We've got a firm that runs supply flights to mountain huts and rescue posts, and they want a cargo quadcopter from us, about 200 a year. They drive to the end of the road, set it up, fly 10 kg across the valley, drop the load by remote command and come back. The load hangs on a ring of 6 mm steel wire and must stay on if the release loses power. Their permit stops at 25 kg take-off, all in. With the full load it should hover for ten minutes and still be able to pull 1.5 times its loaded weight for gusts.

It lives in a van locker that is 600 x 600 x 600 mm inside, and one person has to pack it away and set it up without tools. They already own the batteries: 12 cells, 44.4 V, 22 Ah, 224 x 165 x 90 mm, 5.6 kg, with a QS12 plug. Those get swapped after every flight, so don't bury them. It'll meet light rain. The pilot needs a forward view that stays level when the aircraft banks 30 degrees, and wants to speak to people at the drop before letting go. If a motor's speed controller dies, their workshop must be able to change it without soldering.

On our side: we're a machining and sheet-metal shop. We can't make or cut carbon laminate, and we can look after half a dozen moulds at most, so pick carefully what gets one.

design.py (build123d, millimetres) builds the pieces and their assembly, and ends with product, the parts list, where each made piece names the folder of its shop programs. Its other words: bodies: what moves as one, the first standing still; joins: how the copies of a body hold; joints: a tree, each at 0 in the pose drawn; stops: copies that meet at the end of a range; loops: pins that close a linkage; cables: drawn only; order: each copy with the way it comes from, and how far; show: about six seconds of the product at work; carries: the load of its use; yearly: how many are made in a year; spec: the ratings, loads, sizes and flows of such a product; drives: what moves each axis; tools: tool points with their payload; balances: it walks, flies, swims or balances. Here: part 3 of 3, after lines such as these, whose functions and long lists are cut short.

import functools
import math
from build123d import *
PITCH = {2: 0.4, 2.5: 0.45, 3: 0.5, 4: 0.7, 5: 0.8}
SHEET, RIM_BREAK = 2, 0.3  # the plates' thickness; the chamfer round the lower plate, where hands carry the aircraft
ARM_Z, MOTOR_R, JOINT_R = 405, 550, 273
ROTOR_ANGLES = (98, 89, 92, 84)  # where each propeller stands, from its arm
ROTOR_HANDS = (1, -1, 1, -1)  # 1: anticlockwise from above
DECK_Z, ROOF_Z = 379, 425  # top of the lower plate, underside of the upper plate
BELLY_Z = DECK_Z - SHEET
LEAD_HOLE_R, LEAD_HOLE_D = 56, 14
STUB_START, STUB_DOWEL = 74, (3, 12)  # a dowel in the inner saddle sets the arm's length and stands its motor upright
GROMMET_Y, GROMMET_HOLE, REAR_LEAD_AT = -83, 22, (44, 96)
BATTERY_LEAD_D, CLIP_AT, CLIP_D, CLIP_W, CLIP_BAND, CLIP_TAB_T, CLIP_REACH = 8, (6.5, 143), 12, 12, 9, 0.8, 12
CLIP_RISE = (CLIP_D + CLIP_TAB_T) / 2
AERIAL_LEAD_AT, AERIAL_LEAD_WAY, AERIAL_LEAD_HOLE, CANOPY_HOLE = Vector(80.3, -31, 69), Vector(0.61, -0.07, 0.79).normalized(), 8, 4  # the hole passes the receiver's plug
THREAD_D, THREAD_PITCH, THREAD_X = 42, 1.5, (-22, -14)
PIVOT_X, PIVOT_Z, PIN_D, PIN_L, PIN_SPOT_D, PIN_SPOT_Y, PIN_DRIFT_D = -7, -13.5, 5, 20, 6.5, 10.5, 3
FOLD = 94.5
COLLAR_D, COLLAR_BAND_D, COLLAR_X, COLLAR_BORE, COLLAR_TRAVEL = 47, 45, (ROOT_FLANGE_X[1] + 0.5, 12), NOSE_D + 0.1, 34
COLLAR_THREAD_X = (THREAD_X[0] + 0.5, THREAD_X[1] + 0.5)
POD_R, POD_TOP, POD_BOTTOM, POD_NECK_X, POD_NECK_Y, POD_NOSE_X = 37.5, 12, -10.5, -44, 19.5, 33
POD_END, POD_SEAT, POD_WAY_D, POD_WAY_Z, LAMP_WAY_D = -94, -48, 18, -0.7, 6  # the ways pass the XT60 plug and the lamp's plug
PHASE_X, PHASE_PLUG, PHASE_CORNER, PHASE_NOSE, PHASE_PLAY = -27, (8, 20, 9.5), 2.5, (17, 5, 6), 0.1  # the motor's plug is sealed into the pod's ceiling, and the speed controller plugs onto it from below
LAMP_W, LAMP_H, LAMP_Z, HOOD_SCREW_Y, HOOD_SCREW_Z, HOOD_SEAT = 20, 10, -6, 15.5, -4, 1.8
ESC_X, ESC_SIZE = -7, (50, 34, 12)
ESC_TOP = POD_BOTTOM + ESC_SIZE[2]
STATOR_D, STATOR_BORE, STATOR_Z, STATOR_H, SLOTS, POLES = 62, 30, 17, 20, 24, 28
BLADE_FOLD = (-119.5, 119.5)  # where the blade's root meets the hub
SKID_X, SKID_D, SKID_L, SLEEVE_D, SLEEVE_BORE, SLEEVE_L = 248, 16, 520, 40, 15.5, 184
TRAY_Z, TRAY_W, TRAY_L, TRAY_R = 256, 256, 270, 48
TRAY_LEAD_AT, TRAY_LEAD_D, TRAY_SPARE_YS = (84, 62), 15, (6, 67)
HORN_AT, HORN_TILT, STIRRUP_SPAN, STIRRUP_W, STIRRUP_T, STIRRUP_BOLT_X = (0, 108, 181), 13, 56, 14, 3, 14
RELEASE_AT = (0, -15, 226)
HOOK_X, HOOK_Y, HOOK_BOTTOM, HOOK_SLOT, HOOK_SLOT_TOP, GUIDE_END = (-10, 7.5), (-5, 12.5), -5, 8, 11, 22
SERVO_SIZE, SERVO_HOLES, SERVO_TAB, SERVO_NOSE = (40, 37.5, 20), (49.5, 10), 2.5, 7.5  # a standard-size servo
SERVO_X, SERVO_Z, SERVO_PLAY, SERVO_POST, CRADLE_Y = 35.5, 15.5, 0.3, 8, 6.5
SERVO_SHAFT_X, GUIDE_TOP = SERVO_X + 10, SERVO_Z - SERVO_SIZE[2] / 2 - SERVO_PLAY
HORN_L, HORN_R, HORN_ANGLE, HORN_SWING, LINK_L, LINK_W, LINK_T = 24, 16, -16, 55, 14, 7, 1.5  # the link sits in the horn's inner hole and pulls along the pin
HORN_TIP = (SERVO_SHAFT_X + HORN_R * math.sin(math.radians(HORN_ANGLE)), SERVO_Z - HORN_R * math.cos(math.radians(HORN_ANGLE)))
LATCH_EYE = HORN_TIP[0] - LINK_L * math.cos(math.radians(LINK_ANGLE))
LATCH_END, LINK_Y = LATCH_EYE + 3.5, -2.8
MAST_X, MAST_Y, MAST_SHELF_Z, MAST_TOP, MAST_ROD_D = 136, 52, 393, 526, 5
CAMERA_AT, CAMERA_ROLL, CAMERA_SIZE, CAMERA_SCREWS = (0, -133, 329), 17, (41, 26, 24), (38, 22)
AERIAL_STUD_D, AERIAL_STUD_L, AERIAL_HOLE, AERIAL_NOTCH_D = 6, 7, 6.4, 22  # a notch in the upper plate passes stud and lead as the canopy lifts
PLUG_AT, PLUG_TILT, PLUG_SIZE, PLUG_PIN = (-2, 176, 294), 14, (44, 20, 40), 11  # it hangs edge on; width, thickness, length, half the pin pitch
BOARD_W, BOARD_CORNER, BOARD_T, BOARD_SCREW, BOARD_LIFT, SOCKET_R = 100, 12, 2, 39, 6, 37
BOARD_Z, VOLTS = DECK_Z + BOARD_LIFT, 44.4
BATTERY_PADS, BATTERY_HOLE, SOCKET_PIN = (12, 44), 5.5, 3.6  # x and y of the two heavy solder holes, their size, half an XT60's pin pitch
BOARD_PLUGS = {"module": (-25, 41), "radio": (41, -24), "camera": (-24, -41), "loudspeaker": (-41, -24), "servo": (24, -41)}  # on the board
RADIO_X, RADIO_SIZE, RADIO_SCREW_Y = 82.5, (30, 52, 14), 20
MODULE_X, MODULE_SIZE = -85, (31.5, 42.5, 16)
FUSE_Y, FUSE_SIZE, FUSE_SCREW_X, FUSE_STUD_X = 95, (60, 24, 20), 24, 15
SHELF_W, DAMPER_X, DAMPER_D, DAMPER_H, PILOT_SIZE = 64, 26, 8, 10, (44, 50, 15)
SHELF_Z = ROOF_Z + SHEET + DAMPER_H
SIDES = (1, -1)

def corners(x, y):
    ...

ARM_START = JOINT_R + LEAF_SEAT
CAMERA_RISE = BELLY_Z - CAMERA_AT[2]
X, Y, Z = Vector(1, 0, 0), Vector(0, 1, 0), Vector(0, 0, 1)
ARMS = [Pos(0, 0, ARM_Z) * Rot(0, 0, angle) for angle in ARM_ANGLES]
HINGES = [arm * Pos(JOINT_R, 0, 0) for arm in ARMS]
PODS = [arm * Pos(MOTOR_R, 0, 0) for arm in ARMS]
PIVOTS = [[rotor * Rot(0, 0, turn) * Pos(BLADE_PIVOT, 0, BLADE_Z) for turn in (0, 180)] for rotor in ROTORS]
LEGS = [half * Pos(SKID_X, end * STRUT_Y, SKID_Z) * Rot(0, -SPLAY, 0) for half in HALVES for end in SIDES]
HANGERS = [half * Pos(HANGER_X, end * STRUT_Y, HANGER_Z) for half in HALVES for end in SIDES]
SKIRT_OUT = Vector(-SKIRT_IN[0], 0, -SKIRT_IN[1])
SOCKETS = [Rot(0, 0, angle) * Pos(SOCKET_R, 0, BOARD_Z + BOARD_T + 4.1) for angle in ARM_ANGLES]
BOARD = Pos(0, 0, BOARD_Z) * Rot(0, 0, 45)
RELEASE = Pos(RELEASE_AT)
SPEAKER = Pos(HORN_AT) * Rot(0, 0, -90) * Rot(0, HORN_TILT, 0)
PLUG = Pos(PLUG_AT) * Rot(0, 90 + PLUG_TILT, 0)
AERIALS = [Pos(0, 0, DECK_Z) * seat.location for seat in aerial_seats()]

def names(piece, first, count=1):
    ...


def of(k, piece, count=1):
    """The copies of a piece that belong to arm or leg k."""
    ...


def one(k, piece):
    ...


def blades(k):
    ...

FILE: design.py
def point(frame, x=0, y=0, z=0):
    return [round(v, 3) for v in (frame * Pos(x, y, z)).position]


def way(frame, x=0, y=0, z=0):
    return [round(v, 5) for v in ((frame * Pos(x, y, z)).position - frame.position).normalized()]


def made(folder, material, finish, **more):
    return {"folder": folder, "material": material, "finish": finish, **more}


def thread(male, d, start, end, pitch=None):
    return {"male": male, "d": d, "pitch": pitch or PITCH[d], "from": list(start), "to": list(end)}


def unit(name, finish, grams, *threads, **more):
    return {"bought": name, "finish": finish, "grams": grams, **({"threads": list(threads)} if threads else {}), **more}


ALU, HARD_ALU, SHEET_ALU, NYLON = "aluminium 6061-T6", "aluminium 7075-T6", "aluminium 5052-H32", "PA6-GF30"
BLACK, CARBON, BRIGHT = "#141416 anodised aluminium", "#202022 anodised aluminium", "aluminium"
MOTOR = "frameless outer-rotor motor 6220, 180 rpm/V, 44.4 V, 2.1 N m rated, run at up to 2400 W"
CAMERA = "pilot camera on a brushless gimbal motor, 12 V 3 W"
SERVO = "waterproof brushless standard servo, steel gears, 12 V 30 W, 1.5 N m rated, 4.4 N m stall, with horn"
STANDARD = {
    "ISO4762 M2x6": ("Link screw",), "ISO4762 M3x8": ("Heat sink screw",), "ISO4762 M3x10": ("Hood screw", "Mast screw"), "ISO4762 M3x16": ("Pod clamp screw",),
    "ISO4762 M3x12": ("Tube clamp screw", "Leg clamp screw", "Hanger clamp screw"), "ISO4762 M3x25": ("Root clamp screw",), "ISO4762 M4x25": ("Tray bolt",),
    "ISO7380 M3x4": ("Peg screw",), "ISO7380 M3x5": ("Horn screw",), "ISO7380 M3x6": ("Pod peg screw", "Damper screw"), "ISO7380 M3x10": ("Post screw", "Leg screw"), "ISO7380 M3x12": ("Bracket screw",),
    "ISO7380 M3x8": ("Standoff screw", "Saddle screw", "Roof screw", "Radio screw", "Fuse screw", "Camera screw", "Canopy screw", "Release screw", "Servo screw"),
    "ISO7380 M3x14": ("Thumb stud",), "ISO7380 M3x16": ("Board screw",), "ISO7380 M4x10": ("Loudspeaker screw", "Lead clip screw"), "DIN137 M3": ("Thumb washer",), "DIN137 M8": ("Wave washer",),
    "ISO7380 M3x25": ("Hub cap screw",), "ISO7380 M4x8": ("Motor screw",), "ISO4017 M4x8": ("Tray screw",), "ISO7380 M4x12": ("Stirrup bolt",), "ISO7380 M5x10": ("Shaft screw",),
    "ISO7380 M5x20": ("Pivot screw",), "ISO10642 M3x12": ("Hub screw",), "ISO10511 M3": ("Board nut",), "TAPPING 2.9x9.5": ("Tee screw",), "DIN466 M3": ("Thumb nut",),
    "ISO10511 M4": ("Tray nut", "Eye nut", "Stirrup nut", "Lead clip nut"), "ISO4035 M6x0.75": ("Aerial nut",), "ORING 39x2": ("Friction ring",),
    "ISO2338 3x12": ("Stub dowel",), "ISO4026 M3x4": ("Balance screw",), "BEARING 6901": ("Bearing outer ring", "Bearing inner ring")}
BLACKENED = ("Tee screw", "Board nut", "Thumb nut")
STAINLESS = ("Peg screw", "Pod peg screw", "Hub cap screw", "Pivot screw", "Tray bolt", "Tray screw", "Stirrup bolt", "Hanger clamp screw", "Release screw", "Servo screw", "Wave washer",
             "Stub dowel", "Balance screw")

pieces = {
    "Lower plate": made("lower_plate", ALU, CARBON), "Upper plate": made("upper_plate", ALU, CARBON), "Canopy": made("canopy", "ASA", "#a9a9ab plastic"),
    "Root saddle": made("root_saddle", ALU, BLACK), "Root cap": made("root_cap", ALU, BLACK), "Standoff": made("standoff", ALU, BLACK), "Post": made("post", ALU, BLACK),
    "Shelf": made("shelf", ALU, CARBON), "Power board": made("power_board", "FR4", "green plastic"), "Board spacer": made("board_spacer", "acetal (POM)", "white plastic"),
    "Stub tube": made("stub_tube", HARD_ALU, CARBON), "Arm tube": made("arm_tube", HARD_ALU, CARBON),
    "Hinge leaf": made("hinge_leaf", HARD_ALU, BLACK),
    "Hinge root": made("hinge_root", HARD_ALU, BLACK, threads=[thread(True, THREAD_D, (THREAD_X[0], 0, 0), (THREAD_X[1], 0, 0), THREAD_PITCH)]),
    "Collar": made("collar", ALU, BLACK, threads=[thread(False, THREAD_D, (COLLAR_THREAD_X[0], 0, 0), (COLLAR_THREAD_X[1], 0, 0), THREAD_PITCH)]),
    "Tube clamp": made("tube_clamp", HARD_ALU, BLACK), "Pod housing": made("pod_housing", ALU, BLACK), "Heat sink": made("heat_sink", ALU, BLACK),
    "Lamp hood": made("lamp_hood", "ASA", "black plastic"), "Bearing tube": made("bearing_tube", ALU, BRIGHT), "Bell": made("bell", ALU, BLACK),
    "Rotor shaft": made("rotor_shaft", "stainless steel 303", "stainless steel"),
    "Hub": made("hub", ALU, BLACK), "Hub cap": made("hub_cap", ALU, BLACK), "Blade washer": made("blade_washer", "acetal (POM)", "black plastic"),
    "Pivot bush": made("pivot_bush", "stainless steel 303", "stainless steel"),
    "Blade CCW": made("blade_ccw", NYLON, "#2a2928 plastic"), "Blade CW": made("blade_cw", NYLON, "#2a2928 plastic"),
    "Leg plate": made("leg_plate", ALU, BLACK), "Leg socket": made("leg_socket", ALU, BLACK), "Strut": made("strut", HARD_ALU, CARBON), "Skid": made("skid", HARD_ALU, CARBON),

    "Tee half": made("tee_half", NYLON, "black plastic"), "Skid sleeve": made("skid_sleeve", "foam", "#23221f foam"),
    "Tray": made("tray", HARD_ALU, "#9a948e anodised aluminium"), "Tray hanger": made("tray_hanger", ALU, BLACK), "Battery pad": made("battery_pad", "foam", "black foam"),
    "Stirrup": made("stirrup", SHEET_ALU, BRIGHT), "Release frame": made("release_frame", ALU, BRIGHT),
    "Release pin": made("release_pin", "stainless steel 303", "stainless steel"), "Release link": made("release_link", "stainless steel 304", "stainless steel"),
    "Mast bracket": made("mast_bracket", SHEET_ALU, BLACK), "Bracket spacer": made("bracket_spacer", ALU, BRIGHT), "Mast shoe": made("mast_shoe", ALU, BLACK), "Mast foot": made("mast_foot", ALU, BLACK),
    "Mast rod": made("mast_rod", HARD_ALU, CARBON), "Mast head": made("mast_head", ALU, BLACK),
    "Stator": unit(MOTOR, "copper", 227), "Magnet ring": unit(MOTOR, "steel", 88),
    "Speed controller": unit("potted field-oriented speed controller 63 V 80 A with motor socket, pulse and CAN input, 12 V lamp output", "dark grey plastic", 60),
    "Phase plug": unit("keyed three-pole motor plug, 4 mm bullets, 80 A", "#f2b705 plastic", 5),
    "Preload spring": unit("crest-to-crest wave spring 12.2 x 15.6, 2.5 free, 25 N at 1.5", "stainless steel", 0.3),
    "Blade strap": unit("hook-and-loop strap 12 x 330", "black fabric", 2, material="fabric"),
    "Tip bush": unit("self-lubricating plastic bush 5 x 7 x 5", "dark grey plastic", 0.15), "Guide bush": unit("self-lubricating plastic bush 5 x 7 x 18", "dark grey plastic", 0.5),
    "Lamp": unit("sealed LED navigation lamp 12 V 1 W", "#e8e8dc plastic", 5),
    "Satellite receiver": unit("satellite receiver and compass 5 V 0.5 W with a four-pole CAN socket", "black plastic", 25),
    "Flight controller": unit("flight controller with gyros, accelerometers and barometer 5 V 2.5 W", "dark grey plastic", 45),
    "Power module": unit("power module 7 to 100 V in, 5.35 V 6 A out", "dark grey plastic", 40),
    "Current sensor": unit("Hall current sensor 250 A with a 10 mm cable hole", "black plastic", 5),
    "Main fuse": unit("bolt-down fuse 200 A 58 V in a covered holder", "black plastic", 40, *[thread(False, 3, (s * FUSE_SCREW_X, 0, 0), (s * FUSE_SCREW_X, 0, 7)) for s in SIDES]),
    "Radio": unit("control and video radio 12 V 4 W", "dark grey plastic", 45, *[thread(False, 3, (0, s * RADIO_SCREW_Y, 0), (0, s * RADIO_SCREW_Y, 7)) for s in SIDES]),
    "Aerial": unit("swivelling whip aerial 2.4 GHz with bulkhead stud", "black plastic", 9, thread(True, AERIAL_STUD_D, (0, 0, 0), (0, 0, -AERIAL_STUD_L), 0.75)),
    "Aerial washer": unit("EPDM washer 6.2 x 10 x 1", "black rubber", 0.06, material="rubber EPDM"),
    "Lead clip": unit("rubber-lined cable clamp (P-clip) DIN 3016 for 8 mm, band 9, stainless", "stainless steel", 3),
    "Damper": unit("vibration bobbin 8 x 10, M3 female both ends", "black rubber", 2, thread(False, 3, (0, 0, 0), (0, 0, 4.5)), thread(False, 3, (0, 0, DAMPER_H), (0, 0, DAMPER_H - 4.5))),
    "Canopy washer": unit("EPDM washer 3.2 x 7 x 1", "black rubber", 0.05, material="rubber EPDM"),
    "Hinge pin": unit("hardened stainless dowel ISO 8734, 5 m6 x 20", "stainless steel", 3),
    "Grommet": unit("grommet for a 22 mm hole", "black rubber", 2, material="rubber"), "Small grommet": unit("grommet for a 14 mm hole", "black rubber", 1, material="rubber"),
    "Canopy grommet": unit("slit grommet for an 8 mm hole", "black rubber", 0.3, material="rubber"),
    "Cable bush": unit("slit rubber cable bush for an 18 mm hole, 8 long", "black rubber", 0.9, material="rubber"),
    "Tube end bush": unit("rubber cable bush for a 28 mm hole, 8 long", "black rubber", 1.5, material="rubber"),
    "Arm socket": unit("XT60 board socket, 60 A", "#f2b705 plastic", 4), "Arm plug": unit("XT60 plug, 60 A", "#f2b705 plastic", 4),
    "Battery plug": unit("QS12 anti-spark plug, pin half, 250 A", "#f2b705 plastic", 55),
    "Camera mount": unit(CAMERA, "#2b2b2d plastic", 45, *[thread(False, 3, (x, y, CAMERA_RISE), (x, y, CAMERA_RISE - 7)) for x, y in corners(CAMERA_SCREWS[0] / 2, CAMERA_SCREWS[1] / 2)]),
    "Camera head": unit(CAMERA, "#4a4a4c plastic", 30),
    "Loudspeaker": unit("horn loudspeaker with amplifier 12 V 15 W", "black plastic", 210, *[thread(False, 4, (0, s * STIRRUP_SPAN / 2, 0), (0, s * (STIRRUP_SPAN / 2 - 8), 0)) for s in SIDES]),
    "Servo": unit(SERVO, "#2a1c1c plastic", 80), "Servo horn": unit(SERVO, "#1e8fd8 anodised aluminium", 4, thread(False, 3, (0, 0, -HORN_R), (0, 3.5, -HORN_R))),
    "Eye bolt": unit("eye bolt M4 x 10, stainless", "stainless steel", 6, thread(True, 4, (0, 0, 0), (0, 0, -10))),
    "Shaft washer": unit("heavy washer DIN 7349 for M5, stainless", "stainless steel", 2.4),
    **{name: {"bought": size} for size, uses in STANDARD.items() for name in uses}}
for uses, finish in ((BLACKENED, "blackened steel"), (STAINLESS, "stainless steel")):
    for name in uses:
        pieces[name]["finish"] = finish

bodies = {"frame": ["Lower plate-1"], "camera": ["Camera head-1"], "horn": ["Servo horn-1", "Horn screw-1"], "link": ["Release link-1"], "pin": ["Release pin-1", "Link screw-1"]}
joints = [
    {"name": "camera roll", "type": "hinge", "on": "frame", "moves": "camera", "at": list(CAMERA_AT), "axis": [0, 1, 0], "range": [-35 - CAMERA_ROLL, 35 - CAMERA_ROLL]},
    {"name": "release", "type": "hinge", "on": "frame", "moves": "horn", "at": point(RELEASE, SERVO_SHAFT_X, 0, SERVO_Z), "axis": [0, -1, 0], "range": [0, HORN_SWING]},
    {"name": "release link", "type": "hinge", "on": "horn", "moves": "link", "at": point(RELEASE, HORN_TIP[0], LINK_Y, HORN_TIP[1]), "axis": [0, -1, 0]},
    {"name": "release pin", "type": "slide", "on": "frame", "moves": "pin", "at": point(RELEASE), "axis": [1, 0, 0]}]
loops = [{"between": ["link", "pin"], "at": point(RELEASE, LATCH_EYE, LINK_Y, 0), "axis": [0, -1, 0]}]
drives = [{"joint": "camera roll", "by": ["Camera mount-1", "Camera head-1"], "rated": 0.03, "peak": 0.06, "speed": 120},
          {"joint": "release", "by": ["Servo-1", "Servo horn-1"], "rated": 1.5, "peak": 4.4, "speed": 400}]
joins = [["Current sensor-1", "Power board-1", "glue"], ["Mast rod-1", "Mast foot-1", "glue"], ["Mast head-1", "Mast rod-1", "glue"], *[[pad, "Tray-1", "glue"] for pad in names("Battery pad", 1, 2)]]
joins += [[bush_copy, "Release frame-1", "press"] for bush_copy in ("Tip bush-1", "Guide bush-1")]
# Held by foam tape, which is peeled off to change them
joins += [["Flight controller-1", "Shelf-1", "glue"], ["Power module-1", "Lower plate-1", "glue"], ["Satellite receiver-1", "Mast head-1", "glue"]]
# Every screw in tapped metal, save the canopy's, gets removable thread locker; it is listed, as glue, for those that turn or serve as pivots and studs
joins += [["Link screw-1", "Release pin-1", "glue"], ["Horn screw-1", "Servo horn-1", "glue"], ["Thumb stud-1", "Mast bracket-1", "glue"]]
stops, stowed, loosened, folded = [], {}, {}, {}

for k, (hinge, pod) in enumerate(zip(HINGES, PODS)):
    n = k + 1
    bodies[f"arm {n}"] = [one(k, piece) for piece in ("Hinge leaf", "Arm tube", "Pod housing", "Cable bush", "Heat sink", "Speed controller", "Phase plug", "Lamp hood", "Lamp", "Bearing tube", "Stator",
                                                      "Blade strap")] + [
        of(k, "Tube clamp", 2)[1], of(k, "Tube clamp screw", 2)[1], *of(k, "Peg screw", 4)[2:], *of(k, "Pod peg screw", 4), *of(k, "Pod clamp screw", 2), *of(k, "Heat sink screw", 4),
        *of(k, "Hood screw", 2), *of(k, "Motor screw", 4), *of(k, "Bearing outer ring", 2)]
    bodies[f"collar {n}"] = of(k, "Collar")
    bodies[f"rotor {n}"] = [one(k, piece) for piece in ("Bell", "Rotor shaft", "Magnet ring", "Preload spring", "Shaft washer", "Shaft screw", "Hub", "Hub cap")] + [
        *of(k, "Bearing inner ring", 2), *of(k, "Balance screw", 4), *of(k, "Hub screw", 2), *of(k, "Hub cap screw", 2), *of(k, "Pivot screw", 2), *of(k, "Pivot bush", 2), *of(k, "Wave washer", 2), *of(k, "Blade washer", 4)]
    swing = {f"blade {n}a": 180 - ROTOR_ANGLES[k], f"blade {n}b": -ROTOR_ANGLES[k]}
    turns = {f"collar {n}": COLLAR_TRAVEL / THREAD_PITCH * 360}
    joints += [
        {"name": f"fold {n}", "type": "hinge", "on": "frame", "moves": f"arm {n}", "at": point(hinge, PIVOT_X, 0, PIVOT_Z), "axis": way(hinge, y=1), "range": [0, FOLD],
         "after": {**swing, **turns}, "holds_by": [one(k, "Collar"), one(k, "Hinge leaf")]},
        # The collar leaves the root's thread after five turns, slides the rest of the way and folds with the arm
        {"name": f"collar {n}", "type": "screw", "on": f"arm {n}", "moves": f"collar {n}", "at": point(hinge), "axis": way(hinge, x=1), "pitch": THREAD_PITCH, "range": [0, *turns.values()], "comes_out": True},
        {"name": f"rotor {n}", "type": "hinge", "on": f"arm {n}", "moves": f"rotor {n}", "at": point(pod, z=STATOR_Z), "axis": [0, 0, ROTOR_HANDS[k]]}]
    for name, blade, pivot, washer in zip(swing, blades(k), PIVOTS[k], of(k, "Blade washer", 4)[1::2]):
        bodies[name] = [blade]
        joints.append({"name": name, "type": "hinge", "on": f"rotor {n}", "moves": name, "at": point(pivot), "axis": [0, 0, 1],
                       "range": sorted(ROTOR_HANDS[k] * end for end in BLADE_FOLD), "holds_by": [washer, blade]})
    stops += [{"joint": f"fold {n}", "at": end, "between": [one(k, "Hinge leaf"), one(k, "Hinge root")]} for end in (0, FOLD)]
    drives.append({"joint": f"rotor {n}", "by": [one(k, "Stator"), one(k, "Magnet ring")], "rated": 2.1, "peak": 3.7, "speed": 5250 * 6})
    joins += [
        *[[half, one(k, "Stub tube"), "clamp"] for half in of(k, "Root saddle", 2) + of(k, "Root cap", 2)],
        [one(k, "Hinge root"), one(k, "Stub tube"), "clamp"], [one(k, "Hinge leaf"), one(k, "Arm tube"), "clamp"], [one(k, "Pod housing"), one(k, "Arm tube"), "clamp"],
        *[[band, one(k, socket), "clamp"] for band, socket in zip(of(k, "Tube clamp", 2), ("Hinge root", "Hinge leaf"))],
        [one(k, "Hinge pin"), one(k, "Hinge root"), "press"], [one(k, "Stator"), one(k, "Bearing tube"), "glue"], [one(k, "Magnet ring"), one(k, "Bell"), "glue"],
        [one(k, "Rotor shaft"), one(k, "Bell"), "press"], [one(k, "Speed controller"), one(k, "Heat sink"), "glue"], [one(k, "Lamp"), one(k, "Pod housing"), "glue"],
        [one(k, "Cable bush"), one(k, "Pod housing"), "press"], [one(k, "Tube end bush"), one(k, "Stub tube"), "press"],
        *[[outer, one(k, "Bearing tube"), "press"] for outer in of(k, "Bearing outer ring", 2)], [one(k, "Stub dowel"), of(k, "Root saddle", 2)[0], "press"], [one(k, "Blade strap"), one(k, "Arm tube"), "tie"],
        [one(k, "Phase plug"), one(k, "Pod housing"), "glue"], [one(k, "Speed controller"), one(k, "Phase plug"), "press"],  # silicone keeps the rain out, and the sprung contacts part by hand
        [one(k, "Shaft screw"), one(k, "Rotor shaft"), "glue"], *[[pivot, one(k, "Hub"), "glue"] for pivot in of(k, "Pivot screw", 2)],
        *[[bolt, one(k, "Bell"), "glue"] for bolt in of(k, "Hub screw", 2) + of(k, "Hub cap screw", 2) + of(k, "Balance screw", 4)],  # removable thread locker on all that turn with the rotor
        [one(k, "Arm socket"), "Power board-1", "solder"], [one(k, "Arm plug"), one(k, "Arm socket"), "press"],  # the plug's sprung contacts grip, and it pulls out by hand
        [one(k, "Leg socket"), one(k, "Strut"), "clamp"], [one(k, "Tray hanger"), one(k, "Strut"), "clamp"], [one(k, "Skid sleeve"), one(k // 2, "Skid"), "press"],
        *[[half, held, "clamp"] for half in of(k, "Tee half", 2) for held in (one(k, "Strut"), one(k // 2, "Skid"))]]
    stowed.update(swing)
    loosened.update(turns)
    folded[f"fold {n}"] = FOLD


def put(copies, direction=(0, 0, 1), travel=40, **more):
    return {"put": [copies] if isinstance(copies, str) else copies, "from": list(direction), "travel": travel, **more}


def group(name, first, *steps):
    return {"group": name, "steps": [{"put": [first]}, *steps]}


BELOW = (0, 0, -1)


def arm_steps(k):
    """Builds arm k aside, from its hinge to its pod, lays it on its dowel and caps it."""
    n, out, back, left, right = k + 1, way(ARMS[k], x=1), way(ARMS[k], x=-1), way(ARMS[k], y=1), way(ARMS[k], y=-1)
    outer, inner, bands, pinch, pegs = of(k, "Bearing outer ring", 2), of(k, "Bearing inner ring", 2), of(k, "Tube clamp", 2), of(k, "Tube clamp screw", 2), of(k, "Peg screw", 4)
    return [
        group(f"motor foot {n}", one(k, "Bearing tube"), put([outer[0], inner[0]], BELOW), put([outer[1], inner[1]])),
        group(f"housing {n}", one(k, "Pod housing"), put(one(k, "Cable bush"), back, 60), put(f"@motor foot {n}"), put(of(k, "Motor screw", 4), BELOW), put([one(k, "Stator"), one(k, "Phase plug")])),
        # The pod is built upside down, on its bell. The speed controller is plugged and wired in the open, and the heat sink is bonded to it last
        group(f"pod {n}", one(k, "Bell"), put(one(k, "Magnet ring"), BELOW), put(one(k, "Rotor shaft")), put(of(k, "Balance screw", 4)), put(one(k, "Preload spring"), BELOW), put(f"@housing {n}", BELOW, 50),
              put(one(k, "Shaft washer"), BELOW), put(one(k, "Shaft screw"), BELOW), put(one(k, "Lamp"), out), put(one(k, "Lamp hood"), out), put(of(k, "Hood screw", 2), out),
              put(one(k, "Speed controller"), BELOW), put(one(k, "Heat sink"), BELOW), put(of(k, "Heat sink screw", 4), BELOW)),
        group(f"arm {n}", one(k, "Hinge root"), put(one(k, "Friction ring"), out), put(one(k, "Hinge leaf"), out), put(one(k, "Hinge pin"), left), put(one(k, "Collar"), out, 110),
              put(bands[0], back), put(bands[1], out), put(one(k, "Stub tube"), back, 50), put(one(k, "Arm tube"), out, 60), put(pegs[::2], left), put(pegs[1::2], right), put(pinch, left),
              put(one(k, "Tube end bush"), back), put(f"@pod {n}", out, 60), put(of(k, "Pod peg screw", 4)[:2], left), put(of(k, "Pod peg screw", 4)[2:], right), put(of(k, "Pod clamp screw", 2), left),
              {"put": [one(k, "Blade strap")], "in_place": "wound"}),
        put(f"@arm {n}", travel=80), put(of(k, "Root cap", 2)), put(of(k, "Root clamp screw", 4)), {"put": [one(k, "Arm plug")], "path": [[8 * v for v in out], [0, 0, 60]]}]


def leg_steps(k):
    """The tray locates the hanger, and the splay sets its height on the strut."""
    return [put(one(k, "Strut"), way(LEGS[k], z=-1), 140), put(one(k, "Leg socket"), way(LEGS[k], z=1)), put(one(k, "Leg clamp screw"), way(LEGS[k], y=1)),
            put(one(k, "Hanger clamp screw"), way(HANGERS[k], x=1))]


def skid_steps(side):
    legs = (2 * side, 2 * side + 1)
    out, back = way(LEGS[legs[0]], x=1), way(LEGS[legs[0]], x=-1)
    return [put([of(k, "Tee half", 2)[1] for k in legs], back), put(one(side, "Skid"), out), put([of(k, "Tee half", 2)[0] for k in legs], out),
            put(of(side, "Tee screw", 4)[::2], out), put(of(side, "Tee screw", 4)[1::2], back), *[put(one(k, "Skid sleeve"), way(LEGS[k], y=s), SLEEVE_L + 10) for k, s in zip(legs, SIDES)]]


def propeller_steps(k):
    washers = of(k, "Blade washer", 4)
    return [put(one(k, "Hub")), put(of(k, "Hub screw", 2)), put(of(k, "Pivot bush", 2)), put(of(k, "Wave washer", 2)), put(washers[::2]), put(blades(k)), put(washers[1::2]),
            put(one(k, "Hub cap")), put(of(k, "Hub cap screw", 2)), put(of(k, "Pivot screw", 2))]


FRONT, REAR = (0, -1, 0), (0, 1, 0)
order = [
    {"put": ["Lower plate-1"]}, put(["Grommet-1", *names("Small grommet", 5, 2)]),
    put(names("Post", 1, 4) + names("Standoff", 1, 4)), put(names("Standoff screw", 1, 4), BELOW), put(names("Leg plate", 1, 2), BELOW), put(names("Post screw", 1, 4), BELOW),
    put(["Radio-1", "Power module-1", "Main fuse-1"], travel=60), put(names("Radio screw", 1, 2) + names("Fuse screw", 1, 2), BELOW),
    put(["Camera mount-1", "Camera head-1"], BELOW), put(names("Camera screw", 1, 4), travel=60),
    group("board", "Power board-1", put(names("Arm socket", 1, 4)), put("Current sensor-1")), put(names("Board spacer", 1, 4), travel=60), put("@board", travel=60), put(names("Board screw", 1, 4), travel=60),
    put(names("Board nut", 1, 4), BELOW), put("Battery plug-1", REAR, 60), put(names("Lead clip", 1, 2), travel=60), put(names("Lead clip screw", 1, 2), BELOW), put(names("Lead clip nut", 1, 2), travel=60),
    put(names("Root saddle", 1, 8), travel=60), put(names("Saddle screw", 1, 16), BELOW, 15), put(names("Stub dowel", 1, 4), travel=60),
    group("release", "Release frame-1", put("Tip bush-1", (-1, 0, 0)), put("Guide bush-1", (1, 0, 0), 60), put("Release pin-1", (-1, 0, 0), 50), put(["Servo-1", "Servo horn-1"], travel=50),
          put(names("Servo screw", 1, 4), REAR), put("Release link-1", FRONT), put(["Link screw-1", "Horn screw-1"], FRONT)),
    # The hangers are bolted to the tray on the bench, before the struts stand over the bolts
    group("gear", "Tray-1", put(names("Tray hanger", 1, 4), BELOW), put(names("Tray screw", 1, 4) + names("Tray bolt", 1, 4)), put(names("Tray nut", 1, 4), BELOW),
          put(names("Eye bolt", 1, 4)), put(names("Eye nut", 1, 4), BELOW), put("Stirrup-1", BELOW), put(names("Stirrup bolt", 1, 2)), put(names("Stirrup nut", 1, 2), BELOW),
          put("Loudspeaker-1", FRONT, 60), put("Loudspeaker screw-1", (1, 0, 0)), put("Loudspeaker screw-2", (-1, 0, 0)), put("@release", BELOW), put(names("Release screw", 1, 4)),
          put(names("Battery pad", 1, 2)), *[step for k in range(4) for step in leg_steps(k)], *skid_steps(0), *skid_steps(1)),
    put("@gear", BELOW, 130), put(names("Leg screw", 1, 16), travel=60),
    *[step for k in range(4) for step in arm_steps(k)],
    group("roof", "Upper plate-1", put(names("Small grommet", 1, 4)), put(names("Damper", 1, 4)), put(names("Damper screw", 1, 4), BELOW), put("Shelf-1"), put(names("Damper screw", 5, 4)), put("Flight controller-1")),
    put("@roof"), put(names("Roof screw", 1, 24)),
    # The receiver's lead goes through the canopy and into the flight controller before the canopy is lowered, and into the receiver last
    # The aerials' leads are plugged into the radio while the canopy is still raised
    group("canopy", "Canopy-1", put("Canopy grommet-1", AERIAL_LEAD_WAY, 15),
          *[put(one(k, piece), way(seat, z=side), 15) for k, seat in enumerate(AERIALS) for piece, side in (("Aerial washer", 1), ("Aerial", 1), ("Aerial nut", -1))]),
    put("@canopy", travel=100), put(names("Canopy washer", 1, 2), SKIRT_OUT), put(names("Canopy washer", 3, 4), (-SKIRT_OUT.X, 0, SKIRT_OUT.Z)),
    put(names("Canopy screw", 1, 2), SKIRT_OUT), put(names("Canopy screw", 3, 4), (-SKIRT_OUT.X, 0, SKIRT_OUT.Z)),
    put(names("Bracket spacer", 1, 2), SKIRT_OUT), put("Mast bracket-1", SKIRT_OUT), put(names("Bracket screw", 1, 2), SKIRT_OUT), put("Thumb stud-1", BELOW, 25),
    group("mast", "Mast foot-1", put("Mast shoe-1", BELOW), put("Mast screw-1", BELOW), put("Mast rod-1"), put("Mast head-1"), put("Satellite receiver-1")), put("@mast"),
    put("Thumb washer-1"), put("Thumb nut-1"),
    *[step for k in range(4) for step in propeller_steps(k)]]

# Supply: a 12-cell pack, 44.4 V, up to 224 x 165 x 90, with its own cell protection, is strapped to the tray's pads for flight and is left out, so the cables end at its plug; pulling that plug cuts everything.
#   The pack goes in from the rear, over the eye bolts, with the plug lifted and the aerials swivelled up.
# 44.4 V, 216 A if all four speed controllers draw the 54 A that each is set to: 250 A battery plug, two 6 AWG silicone leads, 200 A main fuse, current sensor, power board; from each XT60 socket two 12 AWG wires (54 A of 60) to a speed controller.
#   With a 5.6 kg pack and 10 kg of cargo it weighs 23.8 kg and hovers at 4030 rpm on 77 to 82 A. At 5250 rpm the rotors lift 40 kg, 1.7 times that, on 170 to 180 A; the flight controller is set to hold the total at 190 A.
#   The main fuse bears full throttle and guards plug, leads and board. The arms have no fuses, since one that blew would drop the aircraft; each speed controller limits its own current.
#   Each speed controller drives its stator through the phase plug and its lamp by one lead; its signal lead comes from the flight controller, which arms and stops the motors.
# 5.35 V, 6 A: power module, fed from the power board, to the flight controller and on to the satellite receiver. The current sensor reports to the power module and through it to the flight controller.
# 12 V, 4 A: converter on the power board, to the radio alone. The radio has a data lead to the flight controller, video from the camera, sound to the loudspeaker and two aerial leads.
# 12 V, 4 A: second converter, to camera, loudspeaker and the flight controller's servo rail and on, with the signal, to the release servo.
# On the power board each rail has its own plug series, so that no lead fits another rail: JST VH for the power module's 44.4 V, PH for the radio, XH for the second converter's three loads.
# Both converters and the power module have a 2 A fuse on the power board. The frame carries no current and is kept clear of the circuit.
# Supply and signal leads of two or more cores are drawn as one cable each, save the camera's supply, drawn as two, and their small keyed plugs are left out

def run(frame, *points, body="frame"):
    """Points of a cable in a frame; three more numbers give its direction there."""
    return [[body, point(frame, *p[:3]), *([way(frame, *p[3:])] if p[3:] else [])] for p in points]


def cable(d, *runs, finish="black rubber"):
    return {"d": d, "finish": finish, "through": sum(runs, [])}


def from_board(plug, pin=0):
    x, y = BOARD_PLUGS[plug]
    return run(BOARD, (x + pin, y, BOARD_T, 0, 0, 1), (x + pin, y, BOARD_T + 8, 0, 0, 1))


def from_pad(side):
    """Straight up out of one of the two heavy solder holes."""
    return run(WORLD, *[(side * BATTERY_PADS[0], BATTERY_PADS[1], z, 0, 0, 1) for z in (BOARD_Z + BOARD_T, FUSE_TOP)])


def arch(start, end):
    """A half circle that rises from one point and comes down on another."""
    start, end = Vector(start), Vector(end)
    across = Vector(end.X - start.X, end.Y - start.Y)
    return run(WORLD, (*start, 0, 0, 1), (*((start + end) / 2 + Z * across.length / 2), *across), (*end, 0, 0, -1))


def across_hinge(k, y, z):
    return run(HINGES[k], (-45, y, z, 1, 0, 0), (-16, y, z, 1, 0, 0)) + run(HINGES[k], (10, y, z, 1, 0, 0), (45, y, z, 1, 0, 0), body=f"arm {k + 1}")


def through_arm(k, y, z):
    """Along the stub, across the hinge and into the pod; the waves in both tubes are the slack for folding."""
    inner, outer = ([(start + 33 * n, y + 7.5 * (-1) ** n, z, 1, 0, 0) for n in range(count)] for start, count in ((STUB_START + 58, 3), (ARM_START + 42, 5)))
    return (run(ARMS[k], (STUB_START + 30, y, z, 1, 0, 0), *inner) + across_hinge(k, y, z)
            + run(ARMS[k], *outer, (MOTOR_R + POD_SEAT - 2, y, z, 1, 0, 0), (MOTOR_R + ESC_X - ESC_SIZE[0] / 2, y, z - 2, 1, 0, 0), body=f"arm {k + 1}"))


def belly_loop(side, end, x, y):
    """From a grommet round the battery's room and down through the tray."""
    hole_x, hole_y = TRAY_LEAD_AT
    return run(WORLD, (side * x, end * y, DECK_Z + 4, 0, 0, -1), (side * x, end * y, BELLY_Z - 1, 0, 0, -1), (side * (x + 14), end * (y - 6), 359), (side * (58 + x / 3), end * 68, 349), (side * 92, end * 58, 332),
               (side * 109, end * 54, 304), (side * 106, end * 58, 279), (side * hole_x, end * hole_y, TRAY_Z + 1, -side, 0, -0.9))


WORLD, RED = Pos(0, 0, 0), "red rubber"
FUSE_TOP = DECK_Z + FUSE_SIZE[2]
PILOT_X, PILOT_Y, PILOT_Z = PILOT_SIZE[0] / 2, PILOT_SIZE[1] / 2, SHELF_Z + SHEET + 8
cables = []
for k, (arm, pod) in enumerate(zip(ARMS, PODS)):
    sx, sy = (math.copysign(1, v) for v in way(arm, x=1)[:2])
    for s, finish in zip(SIDES, (RED, "black rubber")):
        cables.append(cable(4.5, run(SOCKETS[k], (23, s * SOCKET_PIN, 0, 1, 0, 0)), run(arm, (STUB_START + 2, s * 3, -9, 1, 0, 0.45)), through_arm(k, s * 2.4, -2.5), finish=finish))
    cables.append(cable(2, run(WORLD, (sx * PILOT_X, sy * 14, PILOT_Z, sx, 0, 0), (sx * 36, sy * 28, PILOT_Z - 2)), run(arm, (LEAD_HOLE_R, 0, ROOF_Z - ARM_Z + 1, 0, 0, -1), (STUB_START, 0, 5, 1, 0, -0.2)),
                        through_arm(k, 0, 1.5)))
    cables.append(cable(12, across_hinge(k, 0, -1.5)))  # a braided sleeve keeps the three leads off the hinge's edges; drawn as a solid cable
    body = f"arm {k + 1}"
    cables += [cable(3, run(pod, (PHASE_X, y, STATOR_Z - 2.5, 0, 0, -1), (PHASE_X, y, ESC_TOP + PHASE_PLUG[2], 0, 0, -1), body=body)) for y in (-5.5, 0, 5.5)]  # the winding's own stiff ends
    cables.append(cable(1.5, run(pod, (POD_NOSE_X, 0, LAMP_Z, -1, 0, 0), (26, 0, LAMP_Z, -1, 0, 0), (21, 5, LAMP_Z, 0, 1, 0), (21, 15, LAMP_Z, 0, 1, 0), (8, 28, -4, -1, 0.2, 0), (-8, 27, 2, -1, -0.5, 0.3),
                                 (-10, 14, 6.5, 0.6, -1, 0), (-6, 8, ESC_TOP, 0, 0, -1), body=body)))  # slack enough to unplug it with the heat sink lowered
cables.append(cable(BATTERY_LEAD_D, from_pad(1)[:1], arch((*BATTERY_PADS, FUSE_TOP), (FUSE_STUD_X, FUSE_Y, FUSE_TOP)), finish=RED))
BATTERY_LEADS = (run(WORLD, (-FUSE_STUD_X, FUSE_Y + FUSE_SIZE[1] / 2, 387, 0.3, 1, 0)),
                 from_pad(-1) + run(WORLD, (-8, 69, 424, 0.2, 1, 0), (-5, 81, 424, 0.2, 1, 0), (-1, 100, 415, 0.25, 1, -1.2), (4, 118, 394, 0.25, 1, -1.2)))
BATTERY_BENDS = ((0, 183, 356, 0.2, 0.2, -1), (7, 175, 355, 0, -0.2, -1))
RADIO_TOP = DECK_Z + RADIO_SIZE[2]
for s, finish, lead, bend in zip(SIDES, (RED, "black rubber"), BATTERY_LEADS, BATTERY_BENDS):
    clipped = [(-s * CLIP_AT[0], CLIP_AT[1] - end * CLIP_W / 2, DECK_Z + CLIP_RISE, 0, 1, 0) for end in SIDES]
    cables.append(cable(BATTERY_LEAD_D, lead, run(WORLD, *clipped, bend), run(PLUG, (-PLUG_SIZE[2] / 2, s * PLUG_PIN, 0, 1, 0, 0)), finish=finish))
# The aerials' leads lie over the upper plate and drop through its notches, so they rise with the canopy
AERIAL_RUNS = (((RADIO_X + 7, 16, RADIO_TOP, 0, 0, 1), (85, 16, 424), (74, 42, 433), (58, 84, 433)),
               ((RADIO_X + 7, 8, RADIO_TOP, 0, 0, 1), (80, 13, 424), (62, 36, 433), (36, 52, 433), (-26, 52, 433), (-48, 84, 433)))
for s, seat, points in zip(SIDES, AERIALS, AERIAL_RUNS):
    cables.append(cable(1.5, run(WORLD, *points, (s * 50, 121, 432, 0, 1, 0), (s * 50, 130, 423, 0, 0, -1)), run(seat, (-7, 0, -AERIAL_STUD_L - 7, 1, 0, 0), (0, 0, -AERIAL_STUD_L, 0, 0, 1))))
cables += [
    cable(3, from_board("module"), run(WORLD, (-60, 10, 408), (MODULE_X + 8, 8, DECK_Z + MODULE_SIZE[2], 0, 0, -1)), finish=RED),
    cable(1.5, run(WORLD, (BATTERY_PADS[0], BATTERY_PADS[1] - 7, BOARD_Z + BOARD_T + 6, 0, 0, 1), (-5, 24, 410), (-50, -4, 412), (MODULE_X + 8, -8, DECK_Z + MODULE_SIZE[2], 0, 0, -1))),
    cable(2.5, run(WORLD, (MODULE_X - 2, 0, DECK_Z + MODULE_SIZE[2], 0, 0, 1), (-64, 0, 426), (-42, 0, PILOT_Z - 2), (-PILOT_X, 0, PILOT_Z, 1, 0, 0))),
    cable(2.5, from_board("servo"), run(WORLD, (57, -6, 414), (59, -2, 428), (44, 4, PILOT_Z - 2), (PILOT_X, 4, PILOT_Z, -1, 0, 0)), finish=RED),
    cable(2.5, from_board("radio"), run(WORLD, (62, 14, 409), (RADIO_X - 6, 14, RADIO_TOP, 0, 0, -1)), finish=RED),
    cable(2, run(WORLD, (PILOT_X, 9, PILOT_Z, 1, 0, 0), (58, 9, PILOT_Z - 6), (RADIO_X - 6, 6, 420), (RADIO_X - 2, 4, RADIO_TOP, 0, 0, -1))),
    *[cable(1.5, from_board("camera", pin), run(WORLD, (x - 1, -66, 408), (x - 2, -82, 403), (x, -88, 392, 0, 0, -1), (x, -88, 374, 0, 0, -1), (x, -98, 363), (x, CAMERA_AT[1] + 22, 362, 0, -1, 0)), finish=finish)
      for pin, x, finish in ((-1.25, 1, RED), (1.25, 2.8, "black rubber"))],
    cable(2, run(WORLD, (RADIO_X - 6, -8, RADIO_TOP, 0, 0, 1), (62, -18, 414), (22, -22, 418), (-2, -50, 419), (-3, -82, 410), (-2, -89, 392, 0, 0, -1), (-2, -89, 374, 0, 0, -1), (-2, -98, 363),
                 (-2, CAMERA_AT[1] + 22, 362, 0, -1, 0))),
    cable(5, from_board("loudspeaker"), run(WORLD, (-8, -64, 412, 0, -1, 0)), belly_loop(-1, -1, 4.5, -GROMMET_Y - 1), run(WORLD, (-62, -50, 249), (-48, 10, 250), (-40, 90, 246), (-36, 128, 225)),
          run(SPEAKER, (-22, -18.4, 18.4, 0, 1, -1))),
    cable(4, run(WORLD, (0, -PILOT_Y, PILOT_Z, 0, -1, 0), (2, -58, PILOT_Z - 4), (4, -78, 424)), belly_loop(1, -1, 4.5, -GROMMET_Y - 1), run(WORLD, (72, -46, 249), (73, 2, 245)),
          run(RELEASE, (SERVO_X + SERVO_SIZE[0] / 2, HOOK_Y[1] + 26, SERVO_Z, -1, 0.2, 0))),
    cable(2.5, run(WORLD, (RADIO_X - 2, 20, RADIO_TOP, 0, 0, 1), (58, 22, 416), (0, 20, 418), (-30, 50, 419), (-40, 84, 406)), belly_loop(-1, 1, *REAR_LEAD_AT), run(WORLD, (-66, 72, 250), (-46, 112, 246), (-22, 134, 228)), run(SPEAKER, (-24, -9, 24.4, 0, 0.35, -1))),
    cable(2.5, run(WORLD, (8, PILOT_Y, PILOT_Z, 0, 1, 0), (18, 58, PILOT_Z - 5), (28, 80, 424), (42, 94, 400)), belly_loop(1, 1, *REAR_LEAD_AT), run(WORLD, (66, 72, 250), (46, 112, 246), (22, 134, 228)),
          run(SPEAKER, (-24, 9, 24.4, 0, -0.35, -1))),
    cable(2, run(WORLD, (MAST_X - 2, MAST_Y + 13, MAST_TOP, 0, 0, -1), (MAST_X, MAST_Y + 4.5, 500), (MAST_X - 1, MAST_Y + 4, 456), (MAST_X - 10, MAST_Y - 6, 438), (116, 10, 436), (108, -22, 437), (98, -32, 444), (89, -32, 450),
                 (*(AERIAL_LEAD_AT + Z * DECK_Z), -0.85, 0.05, -0.5)),
          # The loop inside lets the canopy be lifted clear
          run(WORLD, (66, -40, 434), (58, -62, 433), (42, -82, 434), (24, -72, 438), (32, -54, 445), (50, -34, 451), (44, -12, 449), (PILOT_X, -6, PILOT_Z, -1, 0, 0)))]


def spin(turns):
    return {f"rotor {k + 1}": 360 * turns for k in range(4)}


product = {
    "name": "Folding cargo quadcopter",
    "yearly": 200,
    "pieces": pieces,
    "bodies": bodies,
    "joins": joins,
    "joints": joints,
    "stops": stops,
    "loops": loops,
    "drives": drives,
    "tools": [{"on": "Release frame-1", "at": list(RELEASE_AT), "payload_kg": 10}],
    "balances": True,  # it flies
    "carries": [{"on": ["Release pin-1"], "newtons": 100}, {"on": ["Tray-1"], "newtons": 55}],  # the cargo, and the battery
    "cables": cables,
    "order": order,
    "show": [{"move": {**spin(4), "camera roll": -CAMERA_ROLL}, "seconds": 1.6, "steady": True}, {"move": {**spin(7), "release": HORN_SWING}, "seconds": 1.2, "steady": True},
             {"move": {**spin(8), "release": 0}, "seconds": 0.7}, {"move": {**stowed, **loosened}, "seconds": 1.2}, {"move": folded, "seconds": 1.5}],
    "spec": {"grams": 7000,
             "volts": VOLTS,
             "work": [{"drive": "release", "by": "motor", "out": "release pin", "travel": 14, "newtons": 80, "rated": 1500}]},  # the friction of a dry steel ring and of the bushes under 10 kg
}
